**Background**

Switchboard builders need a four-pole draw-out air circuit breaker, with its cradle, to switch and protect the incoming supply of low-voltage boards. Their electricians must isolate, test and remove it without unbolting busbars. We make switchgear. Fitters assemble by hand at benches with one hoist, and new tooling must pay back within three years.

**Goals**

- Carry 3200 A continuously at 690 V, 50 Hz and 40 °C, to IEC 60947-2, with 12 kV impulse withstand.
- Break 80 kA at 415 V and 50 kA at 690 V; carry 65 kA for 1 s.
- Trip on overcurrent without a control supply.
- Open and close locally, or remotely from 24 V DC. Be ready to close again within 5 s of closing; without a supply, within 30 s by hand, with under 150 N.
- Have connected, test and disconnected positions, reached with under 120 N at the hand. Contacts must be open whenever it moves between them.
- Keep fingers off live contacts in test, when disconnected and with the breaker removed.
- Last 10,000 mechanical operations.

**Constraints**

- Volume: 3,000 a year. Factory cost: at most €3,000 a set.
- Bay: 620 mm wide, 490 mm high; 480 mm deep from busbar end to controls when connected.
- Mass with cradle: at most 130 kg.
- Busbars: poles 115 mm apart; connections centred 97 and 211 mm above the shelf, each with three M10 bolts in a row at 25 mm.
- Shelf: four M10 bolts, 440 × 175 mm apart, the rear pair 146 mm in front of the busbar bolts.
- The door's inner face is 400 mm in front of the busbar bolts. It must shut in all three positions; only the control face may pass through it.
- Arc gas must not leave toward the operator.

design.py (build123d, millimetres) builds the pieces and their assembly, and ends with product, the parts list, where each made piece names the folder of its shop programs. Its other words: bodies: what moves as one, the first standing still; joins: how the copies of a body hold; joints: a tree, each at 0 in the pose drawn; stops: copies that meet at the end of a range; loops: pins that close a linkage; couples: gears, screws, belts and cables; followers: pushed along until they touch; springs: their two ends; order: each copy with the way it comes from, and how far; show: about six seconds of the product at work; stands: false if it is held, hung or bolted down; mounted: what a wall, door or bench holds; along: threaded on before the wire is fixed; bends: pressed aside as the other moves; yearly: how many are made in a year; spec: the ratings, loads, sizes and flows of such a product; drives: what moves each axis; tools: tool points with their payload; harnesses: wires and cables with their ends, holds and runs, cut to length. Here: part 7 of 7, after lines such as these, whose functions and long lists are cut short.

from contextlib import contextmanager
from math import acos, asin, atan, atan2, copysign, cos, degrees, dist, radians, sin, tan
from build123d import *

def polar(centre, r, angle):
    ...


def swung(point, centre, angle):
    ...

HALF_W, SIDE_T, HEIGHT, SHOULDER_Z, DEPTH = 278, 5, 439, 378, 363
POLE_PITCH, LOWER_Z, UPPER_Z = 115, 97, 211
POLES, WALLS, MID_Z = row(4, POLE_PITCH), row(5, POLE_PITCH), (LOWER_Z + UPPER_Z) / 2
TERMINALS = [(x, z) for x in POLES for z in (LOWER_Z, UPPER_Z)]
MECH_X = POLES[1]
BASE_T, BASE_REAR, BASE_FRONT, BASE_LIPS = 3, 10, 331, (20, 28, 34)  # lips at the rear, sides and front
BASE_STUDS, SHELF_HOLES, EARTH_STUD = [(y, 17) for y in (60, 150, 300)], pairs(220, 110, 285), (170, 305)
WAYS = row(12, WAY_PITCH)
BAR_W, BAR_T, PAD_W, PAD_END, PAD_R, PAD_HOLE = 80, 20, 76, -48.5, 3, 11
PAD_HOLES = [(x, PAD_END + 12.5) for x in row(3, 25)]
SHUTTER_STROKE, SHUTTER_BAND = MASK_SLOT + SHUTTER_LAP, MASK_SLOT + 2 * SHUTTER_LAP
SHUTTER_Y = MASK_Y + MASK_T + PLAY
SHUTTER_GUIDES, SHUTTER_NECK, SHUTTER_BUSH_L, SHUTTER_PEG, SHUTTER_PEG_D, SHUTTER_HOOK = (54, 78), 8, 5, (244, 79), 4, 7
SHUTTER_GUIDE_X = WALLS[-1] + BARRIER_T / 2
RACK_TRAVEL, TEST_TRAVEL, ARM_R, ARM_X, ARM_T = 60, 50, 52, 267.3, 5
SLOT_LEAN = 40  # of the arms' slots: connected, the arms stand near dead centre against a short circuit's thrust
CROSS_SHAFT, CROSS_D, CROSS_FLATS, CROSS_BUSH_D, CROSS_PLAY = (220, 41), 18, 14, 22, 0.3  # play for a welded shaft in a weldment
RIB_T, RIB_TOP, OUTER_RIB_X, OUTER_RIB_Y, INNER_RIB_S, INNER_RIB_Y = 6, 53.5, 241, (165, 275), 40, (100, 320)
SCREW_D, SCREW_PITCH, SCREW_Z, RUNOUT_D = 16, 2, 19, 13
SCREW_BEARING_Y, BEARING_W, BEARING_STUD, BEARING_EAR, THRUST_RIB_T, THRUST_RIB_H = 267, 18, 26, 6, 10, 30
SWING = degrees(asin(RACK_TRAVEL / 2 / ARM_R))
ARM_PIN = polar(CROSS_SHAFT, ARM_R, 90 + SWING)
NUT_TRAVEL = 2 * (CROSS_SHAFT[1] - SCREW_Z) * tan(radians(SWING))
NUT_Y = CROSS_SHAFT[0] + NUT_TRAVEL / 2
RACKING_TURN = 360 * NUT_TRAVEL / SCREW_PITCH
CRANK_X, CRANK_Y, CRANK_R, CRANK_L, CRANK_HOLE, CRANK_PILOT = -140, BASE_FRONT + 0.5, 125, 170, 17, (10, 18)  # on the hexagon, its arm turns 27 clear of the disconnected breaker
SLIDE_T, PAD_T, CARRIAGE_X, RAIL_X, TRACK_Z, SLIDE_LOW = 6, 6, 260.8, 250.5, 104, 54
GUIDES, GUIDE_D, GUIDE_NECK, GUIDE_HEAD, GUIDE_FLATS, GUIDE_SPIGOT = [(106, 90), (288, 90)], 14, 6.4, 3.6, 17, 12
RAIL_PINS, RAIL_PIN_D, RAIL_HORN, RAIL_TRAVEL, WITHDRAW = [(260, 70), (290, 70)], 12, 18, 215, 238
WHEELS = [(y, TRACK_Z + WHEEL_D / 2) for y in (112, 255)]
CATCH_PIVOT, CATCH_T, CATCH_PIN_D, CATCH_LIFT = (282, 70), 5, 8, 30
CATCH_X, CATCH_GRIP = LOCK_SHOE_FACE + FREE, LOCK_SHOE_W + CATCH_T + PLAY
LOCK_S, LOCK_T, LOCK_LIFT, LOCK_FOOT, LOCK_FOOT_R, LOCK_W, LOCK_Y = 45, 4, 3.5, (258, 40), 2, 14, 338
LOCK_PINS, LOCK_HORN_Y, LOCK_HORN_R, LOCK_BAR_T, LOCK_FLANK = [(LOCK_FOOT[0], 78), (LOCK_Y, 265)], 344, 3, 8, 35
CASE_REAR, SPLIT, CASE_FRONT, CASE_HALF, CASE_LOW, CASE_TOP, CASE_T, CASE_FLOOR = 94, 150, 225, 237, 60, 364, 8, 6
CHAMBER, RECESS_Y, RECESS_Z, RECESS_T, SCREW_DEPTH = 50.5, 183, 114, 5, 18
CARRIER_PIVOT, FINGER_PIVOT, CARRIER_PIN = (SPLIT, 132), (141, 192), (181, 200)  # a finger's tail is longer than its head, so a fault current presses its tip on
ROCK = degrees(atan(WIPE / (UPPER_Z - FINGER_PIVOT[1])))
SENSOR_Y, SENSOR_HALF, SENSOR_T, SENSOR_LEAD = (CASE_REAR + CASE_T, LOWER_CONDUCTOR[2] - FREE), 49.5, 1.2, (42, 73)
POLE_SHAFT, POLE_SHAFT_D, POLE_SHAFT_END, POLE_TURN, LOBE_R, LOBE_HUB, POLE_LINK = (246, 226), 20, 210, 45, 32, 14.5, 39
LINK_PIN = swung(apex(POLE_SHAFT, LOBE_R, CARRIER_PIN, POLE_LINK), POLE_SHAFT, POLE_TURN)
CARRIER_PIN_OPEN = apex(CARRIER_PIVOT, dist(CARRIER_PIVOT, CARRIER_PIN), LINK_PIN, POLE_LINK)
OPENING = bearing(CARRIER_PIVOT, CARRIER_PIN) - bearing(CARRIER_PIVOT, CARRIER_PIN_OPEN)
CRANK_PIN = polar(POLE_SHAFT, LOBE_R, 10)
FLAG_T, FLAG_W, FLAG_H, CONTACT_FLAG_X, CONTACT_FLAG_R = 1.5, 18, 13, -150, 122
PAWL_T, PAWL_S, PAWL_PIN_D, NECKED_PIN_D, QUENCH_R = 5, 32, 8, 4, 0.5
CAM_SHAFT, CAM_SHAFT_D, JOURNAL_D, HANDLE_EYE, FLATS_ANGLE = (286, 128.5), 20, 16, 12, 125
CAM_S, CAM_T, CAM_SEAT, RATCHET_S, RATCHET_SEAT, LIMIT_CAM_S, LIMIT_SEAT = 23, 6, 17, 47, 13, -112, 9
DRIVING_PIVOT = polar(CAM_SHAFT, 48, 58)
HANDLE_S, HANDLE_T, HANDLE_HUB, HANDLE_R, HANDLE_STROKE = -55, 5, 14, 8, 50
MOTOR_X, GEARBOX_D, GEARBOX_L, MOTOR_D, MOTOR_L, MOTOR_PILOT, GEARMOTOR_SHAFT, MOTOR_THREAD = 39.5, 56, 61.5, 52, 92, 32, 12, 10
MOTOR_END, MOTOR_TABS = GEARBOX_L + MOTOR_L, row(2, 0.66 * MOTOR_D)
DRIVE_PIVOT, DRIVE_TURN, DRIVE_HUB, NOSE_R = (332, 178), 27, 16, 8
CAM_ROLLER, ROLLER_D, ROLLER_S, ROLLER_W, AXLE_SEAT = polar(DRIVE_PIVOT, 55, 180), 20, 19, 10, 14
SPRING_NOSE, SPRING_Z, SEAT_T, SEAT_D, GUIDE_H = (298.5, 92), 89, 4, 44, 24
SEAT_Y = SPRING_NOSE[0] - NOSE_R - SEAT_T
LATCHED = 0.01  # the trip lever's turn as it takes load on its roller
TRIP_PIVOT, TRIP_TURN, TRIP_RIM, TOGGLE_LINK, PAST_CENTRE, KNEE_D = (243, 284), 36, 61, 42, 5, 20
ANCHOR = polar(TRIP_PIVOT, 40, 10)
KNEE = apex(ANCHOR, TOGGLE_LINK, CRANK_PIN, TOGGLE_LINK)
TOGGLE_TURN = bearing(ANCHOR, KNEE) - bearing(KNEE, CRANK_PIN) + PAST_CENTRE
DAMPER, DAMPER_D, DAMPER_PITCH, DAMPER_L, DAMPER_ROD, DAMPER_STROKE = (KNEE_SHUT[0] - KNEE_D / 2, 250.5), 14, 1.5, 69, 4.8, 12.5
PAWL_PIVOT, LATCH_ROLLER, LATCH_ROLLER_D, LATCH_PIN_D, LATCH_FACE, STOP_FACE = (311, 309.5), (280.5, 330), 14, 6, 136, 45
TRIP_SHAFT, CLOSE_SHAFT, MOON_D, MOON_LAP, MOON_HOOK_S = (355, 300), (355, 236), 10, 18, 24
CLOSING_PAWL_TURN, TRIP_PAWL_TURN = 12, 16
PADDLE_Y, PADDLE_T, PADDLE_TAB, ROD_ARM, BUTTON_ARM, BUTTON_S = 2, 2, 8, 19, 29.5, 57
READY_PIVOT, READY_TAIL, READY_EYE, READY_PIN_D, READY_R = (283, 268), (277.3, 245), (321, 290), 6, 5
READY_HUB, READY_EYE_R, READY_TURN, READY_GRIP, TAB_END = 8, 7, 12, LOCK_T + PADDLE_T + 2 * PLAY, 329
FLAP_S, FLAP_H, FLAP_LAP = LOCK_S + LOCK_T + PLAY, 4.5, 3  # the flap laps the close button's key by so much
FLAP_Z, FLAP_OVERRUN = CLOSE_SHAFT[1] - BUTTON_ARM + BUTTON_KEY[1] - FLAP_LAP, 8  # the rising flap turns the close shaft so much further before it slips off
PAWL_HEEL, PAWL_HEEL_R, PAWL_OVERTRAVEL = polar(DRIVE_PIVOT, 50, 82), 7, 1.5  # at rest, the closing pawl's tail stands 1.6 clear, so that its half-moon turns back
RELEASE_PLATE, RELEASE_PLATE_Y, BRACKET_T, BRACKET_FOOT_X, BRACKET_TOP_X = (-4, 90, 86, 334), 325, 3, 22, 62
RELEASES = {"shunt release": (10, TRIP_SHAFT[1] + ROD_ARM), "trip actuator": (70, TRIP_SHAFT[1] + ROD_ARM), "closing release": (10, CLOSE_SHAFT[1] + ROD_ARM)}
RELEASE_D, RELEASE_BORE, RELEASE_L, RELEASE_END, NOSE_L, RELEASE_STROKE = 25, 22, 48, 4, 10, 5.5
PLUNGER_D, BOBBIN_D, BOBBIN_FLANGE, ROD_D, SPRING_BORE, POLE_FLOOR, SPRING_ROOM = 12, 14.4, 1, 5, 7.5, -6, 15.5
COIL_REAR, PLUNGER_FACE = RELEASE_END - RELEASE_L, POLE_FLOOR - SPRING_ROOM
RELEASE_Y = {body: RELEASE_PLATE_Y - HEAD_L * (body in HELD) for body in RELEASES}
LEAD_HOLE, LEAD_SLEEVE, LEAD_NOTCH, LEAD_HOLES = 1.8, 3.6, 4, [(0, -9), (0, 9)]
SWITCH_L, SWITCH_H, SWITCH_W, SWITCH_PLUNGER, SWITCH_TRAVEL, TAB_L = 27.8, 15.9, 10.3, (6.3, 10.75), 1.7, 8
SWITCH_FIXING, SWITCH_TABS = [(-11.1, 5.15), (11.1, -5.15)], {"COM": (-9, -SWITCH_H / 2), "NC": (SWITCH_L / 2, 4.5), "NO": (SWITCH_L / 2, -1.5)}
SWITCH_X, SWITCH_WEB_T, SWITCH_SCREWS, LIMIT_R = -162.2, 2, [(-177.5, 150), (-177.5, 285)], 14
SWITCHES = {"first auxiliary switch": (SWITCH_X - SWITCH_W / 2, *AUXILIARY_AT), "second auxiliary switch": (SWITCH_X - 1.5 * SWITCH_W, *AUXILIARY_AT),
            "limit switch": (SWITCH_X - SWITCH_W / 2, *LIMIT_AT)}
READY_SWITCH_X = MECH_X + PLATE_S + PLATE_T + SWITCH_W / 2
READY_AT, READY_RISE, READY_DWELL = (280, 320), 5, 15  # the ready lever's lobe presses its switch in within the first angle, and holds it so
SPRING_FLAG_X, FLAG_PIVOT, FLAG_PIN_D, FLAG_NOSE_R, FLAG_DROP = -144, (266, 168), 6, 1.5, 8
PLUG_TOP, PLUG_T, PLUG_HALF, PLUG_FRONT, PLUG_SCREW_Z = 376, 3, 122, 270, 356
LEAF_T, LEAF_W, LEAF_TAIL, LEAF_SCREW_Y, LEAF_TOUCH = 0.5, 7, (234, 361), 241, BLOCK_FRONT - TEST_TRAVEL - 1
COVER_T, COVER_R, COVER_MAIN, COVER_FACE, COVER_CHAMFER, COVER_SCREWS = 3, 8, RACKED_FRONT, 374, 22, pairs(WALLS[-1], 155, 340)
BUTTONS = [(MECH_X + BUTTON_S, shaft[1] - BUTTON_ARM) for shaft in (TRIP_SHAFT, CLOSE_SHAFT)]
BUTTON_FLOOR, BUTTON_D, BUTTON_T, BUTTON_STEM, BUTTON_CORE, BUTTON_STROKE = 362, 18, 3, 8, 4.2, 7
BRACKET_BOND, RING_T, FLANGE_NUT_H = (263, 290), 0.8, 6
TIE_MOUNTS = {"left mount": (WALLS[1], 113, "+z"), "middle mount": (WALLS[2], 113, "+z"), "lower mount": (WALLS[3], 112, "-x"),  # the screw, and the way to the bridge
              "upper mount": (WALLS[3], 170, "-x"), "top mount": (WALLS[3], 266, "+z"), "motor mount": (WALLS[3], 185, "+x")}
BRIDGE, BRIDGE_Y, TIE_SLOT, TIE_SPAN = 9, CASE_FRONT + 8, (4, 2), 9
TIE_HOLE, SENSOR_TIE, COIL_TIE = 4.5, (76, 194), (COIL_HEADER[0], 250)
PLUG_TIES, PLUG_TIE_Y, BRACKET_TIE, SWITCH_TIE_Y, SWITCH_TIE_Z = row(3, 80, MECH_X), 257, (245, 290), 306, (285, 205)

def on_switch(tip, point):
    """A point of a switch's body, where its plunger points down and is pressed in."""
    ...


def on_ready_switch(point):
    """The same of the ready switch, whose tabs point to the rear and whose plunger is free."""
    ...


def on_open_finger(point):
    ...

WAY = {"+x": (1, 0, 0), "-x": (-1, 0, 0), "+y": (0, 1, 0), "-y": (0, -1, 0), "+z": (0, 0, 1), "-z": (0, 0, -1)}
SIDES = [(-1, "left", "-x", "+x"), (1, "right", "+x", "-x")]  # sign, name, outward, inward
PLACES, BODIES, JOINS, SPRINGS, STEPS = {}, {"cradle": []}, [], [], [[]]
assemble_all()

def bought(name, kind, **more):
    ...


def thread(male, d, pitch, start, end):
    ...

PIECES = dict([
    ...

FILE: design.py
    bought("Weld stud M8", "weld stud M8 x 16, ISO 13918 PT, steel 4.8, copper plated", material="mild steel S235", grams=5.5, finish="zinc steel", threads=[thread(True, 8, 1.25, (0, 0, 2), (0, 0, 16))]),
    bought("Weld pin 6", "unthreaded weld pin 6 x 16, ISO 13918 UT, steel 4.8, copper plated", material="mild steel S235", grams=3.6, finish="zinc steel"),
    bought("Earth stud", "STUD M8x20"),
    bought("Flange nut M6", "serrated flange nut M6, class 8, zinc plated, DIN 6923", material="mild steel S235", grams=3.8, finish="zinc steel", threads=[thread(False, 6, 1, (0, 0, 0), (0, 0, 6))]),
    bought("Flange nut M8", "serrated flange nut M8, class 8, zinc plated, DIN 6923", material="mild steel S235", grams=7.5, finish="zinc steel", threads=[thread(False, 8, 1.25, (0, 0, 0), (0, 0, 8))]),
    bought("Cap screw M8x20", "ISO4762 M8x20", finish="zinc steel"),
    bought("Nut M8", "ISO4032 M8"),
    bought("Nut M3", "ISO4032 M3"),
    bought("Weld nut M4", "square weld nut M4, DIN 928", material="mild steel S235", grams=1, finish="zinc steel", threads=[thread(False, 4, 0.7, (0, 0, 0), (0, 0, 3.5))]),
    bought("Weld nut M5", "square weld nut M5, DIN 928", material="mild steel S235", grams=2.1, finish="zinc steel", threads=[thread(False, 5, 0.8, (0, 0, 0), (0, 0, 4.2))]),
    bought("Thin nut M10", "ISO4035 M10"),
    bought("Washer M5", "ISO7089 M5"),
    bought("Washer M6", "ISO7089 M6"),
    bought("Washer M8", "ISO7089 M8"),
    bought("Conical washer M8", "serrated conical spring washer M8, 8.4 x 13 x 0.8", material="spring steel", grams=0.5, finish="zinc steel"),
    bought("Push-on washer", "push-on retaining clip for a 4 mm stud", material="spring steel", grams=0.1, finish="zinc steel"),
    bought("Set screw M6x10", "ISO4026 M6x10"),
    bought("Cap screw M5x10", "ISO4762 M5x10"),
    bought("Cap screw M5x12", "ISO4762 M5x12"),
    bought("Cap screw M5x30", "ISO4762 M5x30"),
    bought("Cap screw M6x25", "ISO4762 M6x25"),
    bought("Cap screw M6x45", "ISO4762 M6x45"),
    bought("Cap screw M6x150", "ISO4762 M6x150"),
    bought("Dowel 4x16", "ISO2338 4x16"),
    bought("Necked pin 4x12", "grooved pin with neck 4 x 12, DIN 1469 C", material="mild steel S235", grams=1.1, finish="zinc steel"),
    bought("Screw eye M4", "screw eye M4 x 10, eye 6, zinc plated, with locking patch", material="mild steel S235", grams=3.2, finish="zinc steel",
           threads=[thread(True, 4, 0.7, (0, 0, 0), (0, 0, -MOON_D))]),
    bought("E-clip 4 mm", "DIN6799 4"),
    bought("E-clip 6 mm", "DIN6799 6"),
    bought("E-clip 8 mm", "DIN6799 8"),
    bought("E-clip 9 mm", "DIN6799 9"),
    bought("Pan screw M3x5", "ISO7045 M3x5"),
    bought("Pan screw M3x8", "ISO7045 M3x8"),
    bought("Pan screw M3x16", "ISO7045 M3x16"),
    bought("Pan screw M3x25", "ISO7045 M3x25"),
    bought("Pan screw M4x8", "ISO7045 M4x8"),
    bought("Pan screw M4x10", "ISO7045 M4x10"),
    bought("Pan screw M4x12", "ISO7045 M4x12"),
    bought("Tapping screw 2.9x9.5", "TAPPING 2.9x9.5"),
    bought("Tapping screw 4.2x16", "TAPPING 4.2x16"),
    bought("Tapping screw 4.2x19", "TAPPING 4.2x19"),
    bought("Tapping screw 6.3x19", "TAPPING 6.3x19"),
    bought("Tapping screw 6.3x25", "TAPPING 6.3x25"),
])


def hinge(name, on, centre, span=None, x=MECH_X, axis="+x", moves=None, **more):
    return {"name": name, "type": "hinge", "on": on, "moves": moves or name, "at": (x, *centre), "axis": WAY[axis], **({"range": span} if span else {}), **more}


def slide(name, on, point, axis, span, moves=None, **more):
    return {"name": name, "type": "slide", "on": on, "moves": moves or name, "at": point, "axis": WAY[axis], "range": span, **more}


def follower(joint, toward, *touching):
    return {"joint": joint, "between": touching, "toward": toward}


SEAT_TRAVEL = swung(SPRING_NOSE, DRIVE_PIVOT, DRIVE_TURN)[0] - SPRING_NOSE[0]
NUMBERED_POLES = list(enumerate(POLES, 1))
FREED = {"racking": RACKING_TURN, "left rail": RAIL_TRAVEL, "right rail": RAIL_TRAVEL, "left catch": CATCH_LIFT, "right catch": CATCH_LIFT}
JOINTS = [
    hinge("racking", "cradle", (SCREW_BEARING_Y, SCREW_Z), [0, RACKING_TURN], axis="+y", moves="lead screw"),
    slide("racking nut", "cradle", (MECH_X, NUT_Y, SCREW_Z), "+y", [-NUT_TRAVEL, 0]),
    hinge("cross shaft", "cradle", CROSS_SHAFT, [-2 * SWING, 0], OUTER_RIB_X),
    *[slide(f"{name} carriage", "cradle", (side * (CARRIAGE_X + SLIDE_T / 2), *GUIDES[1]), "+y", [0, RACK_TRAVEL]) for side, name, *_ in SIDES],
    *[slide(f"{name} rail", f"{name} carriage", (side * (RAIL_X + SLIDE_T / 2), *RAIL_PINS[1]), "+y", [0, RAIL_TRAVEL]) for side, name, *_ in SIDES],
    slide("withdraw", "right carriage", (CARRIAGE_X + SLIDE_T / 2, WHEELS[1][0], TRACK_Z), "+y", [0, WITHDRAW], "breaker", after=FREED, lifts_off=True),
    *[hinge(f"{name} {end} wheel", "breaker", centre, x=side * RAIL_X) for side, name, *_ in SIDES for end, centre in zip(("rear", "front"), WHEELS)],
    *[hinge(f"{name} catch", "breaker", CATCH_PIVOT, [0, CATCH_LIFT], side * (CATCH_X + CATCH_T / 2), "-x", holds_by="hand") for side, name, *_ in SIDES],
    slide("crank", "cradle", (CRANK_X, CRANK_Y, SCREW_Z), "+y", [0, CRANK_L], loose=True),
    *[slide(f"{name} shutter", "cradle", (SHUTTER_GUIDE_X, SHUTTER_Y, MID_Z + side * SHUTTER_GUIDES[0]), axis, [-SHUTTER_STROKE, 0]) for name, side, axis in (("upper", 1, "+z"), ("lower", -1, "-z"))],
    hinge("handle", "breaker", CAM_SHAFT, [0, HANDLE_STROKE], MECH_X + HANDLE_S, "-x"),
    hinge("driving pawl", "handle", DRIVING_PIVOT, [-1, 8], MECH_X - RATCHET_S - PAWL_T / 2),
    hinge("charge", "breaker", CAM_SHAFT, [0, 360], axis="-x", moves="cam shaft", after={"closing release": RELEASE_STROKE, "toggle": TOGGLE_TURN, "trip": LATCHED}),
    hinge("holding pawl", "breaker", DRIVE_PIVOT, [-1, 6], MECH_X + PAWL_S + PAWL_T / 2),
    hinge("spring flag", "breaker", FLAG_PIVOT, [-FLAG_DROP, 0], SPRING_FLAG_X + FLAG_T / 2),
    hinge("closing pawl", "breaker", DRIVE_PIVOT, [-CLOSING_PAWL_TURN, PAWL_OVERTRAVEL], MECH_X - PAWL_S - PAWL_T / 2),
    hinge("close shaft", "breaker", CLOSE_SHAFT, [-MOON_LAP - FLAP_OVERRUN, 0]),
    hinge("drive lever", "breaker", DRIVE_PIVOT, [-1, DRIVE_TURN]),
    *[hinge(f"{name} cam roller", "drive lever", CAM_ROLLER, x=MECH_X + side * (ROLLER_S + ROLLER_W / 2)) for side, name, *_ in SIDES],
    slide("spring seat", "breaker", (MECH_X, SEAT_Y + SEAT_T / 2, SPRING_Z), "+y", [-2, SEAT_TRAVEL]),
    hinge("trip", "breaker", TRIP_PIVOT, [0, TRIP_TURN], moves="trip lever", after={"open button": BUTTON_STROKE, "pole shaft": 0}, holds_by="load"),
    hinge("trip pawl", "breaker", PAWL_PIVOT, [-TRIP_PAWL_TURN, 0]),
    hinge("trip shaft", "breaker", TRIP_SHAFT, [-MOON_LAP, 0]),
    hinge("upper toggle", "trip lever", ANCHOR, [-90, 2]),
    hinge("toggle", "upper toggle", KNEE, [0, TOGGLE_TURN], moves="lower toggle", after={"trip": LATCHED}, holds_by="load"),
    slide("damper", "breaker", (MECH_X, *DAMPER), "-y", [0, DAMPER_STROKE]),
    hinge("pole shaft", "breaker", POLE_SHAFT, [-POLE_TURN - 1, 0], 0),
    *[joint for n, x in NUMBERED_POLES for joint in (hinge(f"pole link {n}", "pole shaft", LINK_PIN, x=x), hinge(f"carrier {n}", "breaker", CARRIER_PIVOT, [0, OPENING + 0.5], x),
                                                     hinge(f"fingers {n}", f"carrier {n}", on_open_finger(FINGER_PIVOT), [-ROCK - 1, 0], x))],
    slide("interlock rod", "breaker", (MECH_X + LOCK_S + LOCK_T / 2, *LOCK_PINS[0]), "+z", [0, LOCK_LIFT]),
    hinge("ready lever", "breaker", READY_PIVOT, [0, READY_TURN], MECH_X + LOCK_S + LOCK_T / 2),
    hinge("close link", "ready lever", READY_EYE, [-11, 1], MECH_X + FLAP_S + PADDLE_T / 2),
    *[slide(name, "breaker", (x, BUTTON_FLOOR, z), "-y", [0, BUTTON_STROKE], holds_by="hand") for name, (x, z) in zip(("open button", "close button"), BUTTONS)],
    *[slide(name, "breaker", (x, RELEASE_PLATE_Y, z), "+y", [0, RELEASE_STROKE]) for name, (x, z) in RELEASES.items()],
    *[slide(name, "breaker", (x, y, z + 3), "+z", [-SWITCH_TRAVEL, 0.5]) for name, (x, y, z) in SWITCHES.items()],
    slide("ready switch", "breaker", (READY_SWITCH_X, READY_AT[0], READY_AT[1] + 3), "+z", [0, SWITCH_TRAVEL + 0.5]),
]
FOLLOWERS = [
    follower("upper shutter", -1, "Shutter blade-1", "Shutter wedge-1"),
    follower("lower shutter", -1, "Shutter blade-2", "Shutter wedge-1"),
    follower("interlock rod", -1, "Interlock rod-1", "Interlock bar-1"),
    follower("trip shaft", 1, "Trip paddle-1", "Push button-1", "Push rod-1", "Striker-1", "Interlock rod-1"),
    follower("ready lever", -1, "Ready lever-1", "Trip paddle-1", "Ready cam-1"),
    follower("close link", 1, "Close link-1", "Push button-2", "Front cover-1"),
    follower("close shaft", 1, "Close paddle-1", "Close link-1", "Push rod-2"),
    follower("driving pawl", -1, "Driving pawl-1", "Drive ratchet-1"),
    follower("holding pawl", -1, "Holding pawl-1", "Holding ratchet-1"),
    follower("spring flag", -1, "Spring flag-1", "Flag cam-1"),
    follower("closing pawl", 1, "Closing pawl-1", "Stop pin-1"),
    follower("trip pawl", 1, "Latch roller-1", "Trip lever-1"),
    follower("drive lever", 1, "Cam roller-1", "Charging cam-1"),
    follower("spring seat", 1, "Spring seat-1", "Drive lever-1"),
    follower("damper", -1, "Damper rod-1", "Knee roller-1"),
    *[follower(f"fingers {n}", 1, f"Arcing tip-{2 * n - 1}", f"Fixed tip-{2 * n - 1}", f"Runner tip-{n}") for n, _ in NUMBERED_POLES],
    *[follower(name, -1, f"Switch plunger-{n}", cam) for n, (name, cam) in enumerate(zip(SWITCHES, ("Lobe-7", "Lobe-8", "Limit cam-1")), 2)],
    follower("ready switch", -1, "Switch plunger-1", "Ready lever-1"),
]


def wire_end(on, by, point, out, **more):
    return {"on": on, "by": by, "at": point, "out": WAY[out], **more}


def tie(on, point, along):
    return {"tie": on, "at": point, "along": WAY[along]}


def mount_tie(name):
    x, z, way = TIE_MOUNTS[name]
    return tie(f"Tie mount-{list(TIE_MOUNTS).index(name) + 1}", (x + BRIDGE * WAY[way][0], BRIDGE_Y, z + BRIDGE * WAY[way][2]), "+x" if way == "+z" else "+z")


def sensor_harness():
    """Four leads are soldered to the ends of each sensor's windings, threaded through the casing, sealed there against the arc's gas, and then put into the plug."""
    mounts, (u, z) = list(TIE_MOUNTS)[:4], SENSOR_LEAD
    ends = {f"sensor {n}": wire_end(f"Sensor potting-{n}", "solder", (x + u, SENSOR_Y[1], z), "+y", row=WAY["+x"], pitch=1.5, after=f"@sensor {n}") for n, x in NUMBERED_POLES}
    holds = {f"seal {n}": {"by": "glue", "on": "Front casing-1", "at": (x + u, RECESS_Y - RECESS_T / 2 if x == MECH_X else CASE_FRONT - CASE_T / 2, z), "along": WAY["+y"]} for n, x in NUMBERED_POLES}
    holds.update({name: mount_tie(name) for name in mounts}, plate=tie("Release plate-1", (SENSOR_TIE[0], RELEASE_PLATE_Y - 3.2, SENSOR_TIE[1]), "+x"))
    leads = [[f"sensor {n}", inside, f"seal {n}", *outside] for n, (inside, *outside) in enumerate((
        (100, 65, (-131, 235, 105), mounts[0]), (60, 105, (-15, 221, 73), (-11, 231, 105), mounts[1]), (100, 50, (103, 235, 88), mounts[2]), (100, 140, (160, 233, 88), mounts[2])), 1)]
    trunk = [mounts[0], 116, mounts[1], 150, (9, 236, 104), (24, 234, 88), (90, 234, 88), mounts[2], 60, mounts[3], 125, (106, 255, 195), (102, 305, 194),
             "plate", 85, (46, 312, 198), (47, 312, 214), "board"]
    cores = [(net.format(n), n, pin, colour, amps) for n, _ in NUMBERED_POLES
             for pin, (net, colour, amps) in enumerate((("SA{}", "red", 0.3), ("SB{}", "black", 0.3), ("M{}", "white", 0.001), ("VREF", "blue", 0.001)), 1)]
    return {"name": "Sensors", "after": f"@moving contact {len(POLES)}",
            "ends": {**ends, "board": {"board": "Trip board-1", "ref": "J1", "fitted_in_place": True}}, "holds": holds,
            "runs": [{"via": via, "cover": "sleeve"} for via in (*leads, trunk)],
            "wires": [[net, f"sensor {n}.{pin}", f"board.{4 * (n - 1) + pin}", f"AWG26 PTFE {colour}", amps] for net, n, pin, colour, amps in cores]}


def control_ends():
    ends = {f"leaf {n}": wire_end(f"Contact leaf-{n}", "solder", (MECH_X + s, LEAF_TAIL[0], LEAF_TAIL[1] + 2), "+y") for n, s in enumerate(WAYS, 1)}
    for n, (name, (x, *tip)) in enumerate(zip(("coil", "signal", "limit"), SWITCHES.values()), 2):
        tabs = {tab: (x, *on_switch(tip, root)) for tab, root in SWITCH_TABS.items()}
        ends[f"{name} common"] = wire_end(f"Switch body-{n}", "spade 4.8", tabs.pop("COM"), "+z")
        ends[f"{name} switch"] = wire_end(f"Switch body-{n}", "spade 4.8", tabs["NO"], "+y", pins=tabs)
    tabs = {tab: (READY_SWITCH_X, *on_ready_switch(root)) for tab, root in SWITCH_TABS.items()}
    ends["ready common"] = wire_end("Switch body-1", "spade 4.8", tabs.pop("COM"), "+z")
    ends["ready switch"] = wire_end("Switch body-1", "spade 4.8", tabs["NC"], "-y", pins=tabs)
    for n, (name, (body, (x, z))) in enumerate(zip(("shunt", "actuator", "closing"), RELEASES.items()), 1):
        for lead, (_, v) in zip("ab", LEAD_HOLES):
            ends[f"{name} {lead}"] = wire_end(f"Release winding-{n}", "solder", (x, RELEASE_Y[body] + COIL_REAR + BOBBIN_FLANGE, z + v), "-y", after=f"@coil of the {body}")
    for lead, u in zip("ab", MOTOR_TABS):
        ends[f"motor {lead}"] = wire_end("Motor-1", "solder", (MOTOR_X + MOTOR_END + 4, CAM_SHAFT[0] + u, CAM_SHAFT[1] + 2), "+z")
    return {**ends, "bond": wire_end("Release bracket-1", "ring M4", (MOTOR_X, *BRACKET_BOND), "+z", row=WAY["+x"]), "board": {"board": "Trip board-1", "ref": "J2"}}


def control_harness():
    """From the plug's leaves: down on the left to the switches, and on the right to the releases, the board and the motor."""
    holds = {name: tie("Control plug block-1", (x, PLUG_TIE_Y, PLUG_TOP - PLUG_T - 3.5), "+x") for name, x in zip(("left", "middle", "right"), PLUG_TIES)}
    leaves = [[f"leaf {4 * k + n}", length, name] for k, (name, lengths) in enumerate(zip(holds, ((54, 35, 30, 44), (54, 30, 30, 58), (44, 30, 35, 54))))
              for n, length in enumerate(lengths, 1)]
    holds.update({name: tie("Switch bracket-1", (SWITCH_X - 2.5, SWITCH_TIE_Y, z), "+z") for name, z in zip(("upper edge", "lower edge"), SWITCH_TIE_Z)})
    holds.update({name: mount_tie(name) for name in list(TIE_MOUNTS)[4:]})
    holds.update({name: {"at": point, "along": WAY["+z"]} for name, point in (("fork", (-168, 272, 330)), ("branch", (46, 250, 342)))})
    holds["bracket"] = tie("Release bracket-1", (MOTOR_X + 3.5, *BRACKET_TIE), "+z")
    holds["plate"] = tie("Release plate-1", (COIL_TIE[0], RELEASE_PLATE_Y - 2.5, COIL_TIE[1]), "+z")
    runs = [*leaves, ["left", 85, "middle", 85, "right", 46, "branch", 55, "bracket", 115, (52, 262, 270), (68, 305, 272), "plate", 76, (72, 312, 220), "board"],
            ["left", 65, "fork", 65, "upper edge", 85, "lower edge", 65, "limit switch"], ["lower edge", 55, "limit common"],
            *[run for name in ("coil", "signal") for run in (["fork", 65, f"{name} common"], ["upper edge", 47, f"{name} switch"])],
            ["bracket", 90, (70, 240, 268), "top mount", 105, (129, 230, 255), (128, 230, 210), "motor mount", 110, (170, 255, 165), "motor a"],
            ["motor mount", 130, (165, 275, 168), "motor b"], ["shunt a", 76, "branch"], ["shunt b", 72, "branch"], ["bond", 47, "branch"],
            ["ready common", 70, "right"], ["ready switch", 80, "branch"],
            *[[end, length, "bracket"] for end, length in (("actuator a", 54), ("actuator b", 65), ("closing b", 70))],
            ["closing a", 150, (24, 256, 248), (48, 275, 260), (66, 305, 268), "plate"]]
    wires = [("SIGNAL", "leaf 1.1", "signal common.1", "white", 2), ("IS OPEN", "leaf 2.1", "signal switch.NO", "white", 2), ("IS CLOSED", "leaf 3.1", "signal switch.NC", "white", 2),
             ("MOTOR+", "leaf 4.1", "limit common.1", "red", 2.2), ("CHARGED", "leaf 5.1", "limit switch.NO", "white", 0.5), ("RUN", "limit switch.NC", "motor a.1", "red", 2.2),
             ("MOTOR-", "leaf 6.1", "motor b.1", "black", 2.2), ("COILS-", "leaf 7.1", "coil common.1", "black", 0.5),
             ("CLOSE", "leaf 8.1", "board.7", "PTFE brown", 0.5), ("PULSE", "board.8", "closing a.1", "PTFE brown", 0.5),
             ("CLOSE-", "closing b.1", "ready common.1", "PTFE brown", 0.5), ("READY", "ready switch.NC", "coil switch.NO", "PTFE brown", 0.5),
             ("OPEN", "leaf 9.1", "shunt a.1", "PTFE orange", 0.5), ("OPEN-", "shunt b.1", "coil switch.NC", "PTFE orange", 0.5),
             ("AUX", "leaf 10.1", "board.1", "red", 0.7), ("GND", "leaf 11.1", "board.2", "black", 0.7),
             ("ACT1", "board.5", "actuator a.1", "PTFE grey", 0.1), ("ACT2", "board.6", "actuator b.1", "PTFE grey", 0.1), ("PE", "leaf 12.1", "bond.1", "green-yellow", 0)]
    return {"name": "Control", "after": WIRED_AFTER, "ends": control_ends(), "holds": holds, "runs": runs,
            "wires": [[net, start, end, f"0.5 mm2 {kind}", amps] for net, start, end, kind, amps in wires]}


# Supplies. Main circuit: 690 V, 3200 A, from each upper terminal through cluster, conductor, tips, fingers and braids to the lower one.
# Control: 24 V DC from the switchboard, fused there at 6 A, on the twelve terminals.
#   1 to 3: signal switch (open, closed). 4, 6: motor, 2.2 A, through the limit switch, which gives "charged" on 5.
#   8, 9: closing and shunt release, pulses of 4.4 A; the coil switch breaks their return, 7, when the pole shaft has turned.
#   The closing command passes the anti-pump stage of the trip board, and its return the ready switch, which is open while the trip shaft is held turned.
#   10, 11: the voltage or stop loop that an undervoltage release watches, where that option is fitted; pins 3 and 4 of the board are kept for its coil.
#   The trip unit and its actuator are fed by the sensors, and by 10 and 11 while those are live. 12: earth.
WIRED_AFTER = "@control plug"
HARNESSES = [sensor_harness(), control_harness()]

SHOW = [{"move": move, "seconds": seconds, "steady": True} for move, seconds in (
    ({"close button": BUTTON_STROKE, "closing release": RELEASE_STROKE}, 0.2), ({"charge": 9, "toggle": 1, "trip": LATCHED}, 0.1), ({"charge": 27, "toggle": TOGGLE_TURN, "trip": LATCHED}, 0.3),  # closes
    ({"handle": 45, "charge": 72}, 0.5), ({"handle": 0, "close button": 0, "closing release": 0, "charge": 360}, 0.7),  # is charged again, by hand and then by the motor
    ({"open button": BUTTON_STROKE}, 0.2), ({"trip": TRIP_TURN, "toggle": 63}, 0.2), ({"trip": 0, "toggle": 0}, 0.2),  # opens, and its latch resets
    ({"open button": 0, "racking": RACKING_TURN}, 1.2), ({name: value for name, value in FREED.items() if name != "racking"}, 0.8), ({"withdraw": WITHDRAW}, 1.4))]  # is drawn out
product = {
    "name": "Four-pole draw-out air circuit breaker, 3200 A",
    "yearly": 3000,
    "pieces": PIECES,
    "bodies": BODIES,
    "joins": JOINS,
    "joints": JOINTS,
    "stops": [{"joint": joint, "at": value, "between": meeting} for joint, value, *meeting in (
        ("left rail", RAIL_TRAVEL, "Rail-1", "Draw pin-1"), ("right rail", RAIL_TRAVEL, "Rail-2", "Draw pin-2"), ("withdraw", 0, "Wheel-2", "Carriage-2"),
        ("left catch", CATCH_LIFT, "Catch-1", "Dowel 4x16-1"), ("right catch", CATCH_LIFT, "Catch-2", "Dowel 4x16-2"),
        ("handle", 0, "Charging handle-1", "Handle stop-1"), ("handle", HANDLE_STROKE, "Charging handle-1", "Handle stop-2"),
        ("trip", TRIP_TURN, "Anchor pin-1", "Mechanism plate right-1"), ("toggle", TOGGLE_TURN, "Knee roller-1", "Damper body-1"),
        ("ready lever", READY_TURN, "Ready lever-1", f"Interlock pin-{len(LOCK_PINS) + 2}"),
        ("open button", BUTTON_STROKE, "Push button-1", "Front cover-1"), ("close button", BUTTON_STROKE, "Push button-2", "Front cover-1"))],
    "loops": [
        {"between": ["cross shaft", "racking nut"], "at": (MECH_X, NUT_Y, SCREW_Z), "axis": WAY["+x"], "type": "slot", "along": (0, *polar((0, 0), 1, SWING - 90))},
        *[{"between": [f"{name} carriage", "cross shaft"], "at": (side * (CARRIAGE_X + SLIDE_T / 2), *ARM_PIN), "axis": WAY["+x"], "type": "slot", "along": (0, *polar((0, 0), 1, 90 - SLOT_LEAN))} for side, name, *_ in SIDES],
        {"between": ["lower toggle", "pole shaft"], "at": (MECH_X, *CRANK_PIN), "axis": WAY["+x"]},
        *[{"between": [f"pole link {n}", f"carrier {n}"], "at": (x, *CARRIER_PIN_OPEN), "axis": WAY["+x"]} for n, x in NUMBERED_POLES],
    ],
    "couples": [{"follows": "racking nut", "drive": "racking", "ratio": -SCREW_PITCH / 360, "between": ["Racking nut-1", "Lead screw-1"]}],
    "followers": FOLLOWERS,
    "springs": SPRINGS,
    "bends": [[f"Contact leaf-{n}", f"Contact strip-{n}"] for n in range(1, len(WAYS) + 1)],
    # The trip actuator is thrown by its spring, and its coil draws it back; all three are rated alike
    "drives": [{"joint": "charge", "by": ["Motor gearbox-1", "Motor shaft-1"], "rated": 10, "peak": 20, "speed": 180, "brake": False},
               *[{"joint": name, "by": [f"Release case-{n}", BODIES[name][0]], "rated": 9, "peak": 15, "speed": 300, "brake": False} for n, name in enumerate(RELEASES, 1)]],
    "tools": [{"on": f"Terminal-{n}", "at": (POLES[3], PAD_HOLES[1][1], z), "payload_kg": 10} for n, z in ((7, LOWER_Z), (8, UPPER_Z))],  # the busbars' weight
    "harnesses": HARNESSES,
    "stands": False,
    "mounted": ["Base-1"],
    "order": STEPS[0],
    "show": SHOW,
    "spec": {
        "size": [2 * HALF_W, COVER_FACE - PAD_END, HEIGHT],
        "grams": 110000,
        "volts": 690, "amps": 3200, "hz": 50, "ka": 80, "bil_kv": 12, "watts_lost": 650, "cooling": "AN", "ip": "IP30",
        "mates": [["Earth stud-1", "stud M8", (*EARTH_STUD, BASE_T), WAY["+z"]],
                  *[[f"Terminal-{n}", "lug M10", (x, PAD_HOLES[1][1], z + BAR_T / 2), WAY["+z"]] for n, (x, z) in enumerate(TERMINALS, 1)],
                  ["Base-1", "shelf, four M10 on 440 x 175"]],
        "swap": {"pull": WAY["+y"], "grip": "Rail-2", "release": "right catch", "live": False, "tools": True},
        "work": [{"drive": "racking", "by": "hand", "out": "right carriage", "travel": RACK_TRAVEL, "newtons": 3000}],  # as the blades lift the 160 fingers, 40 N each
        "loads": [{"joint": "handle", "newtons": 250}],
    },
}
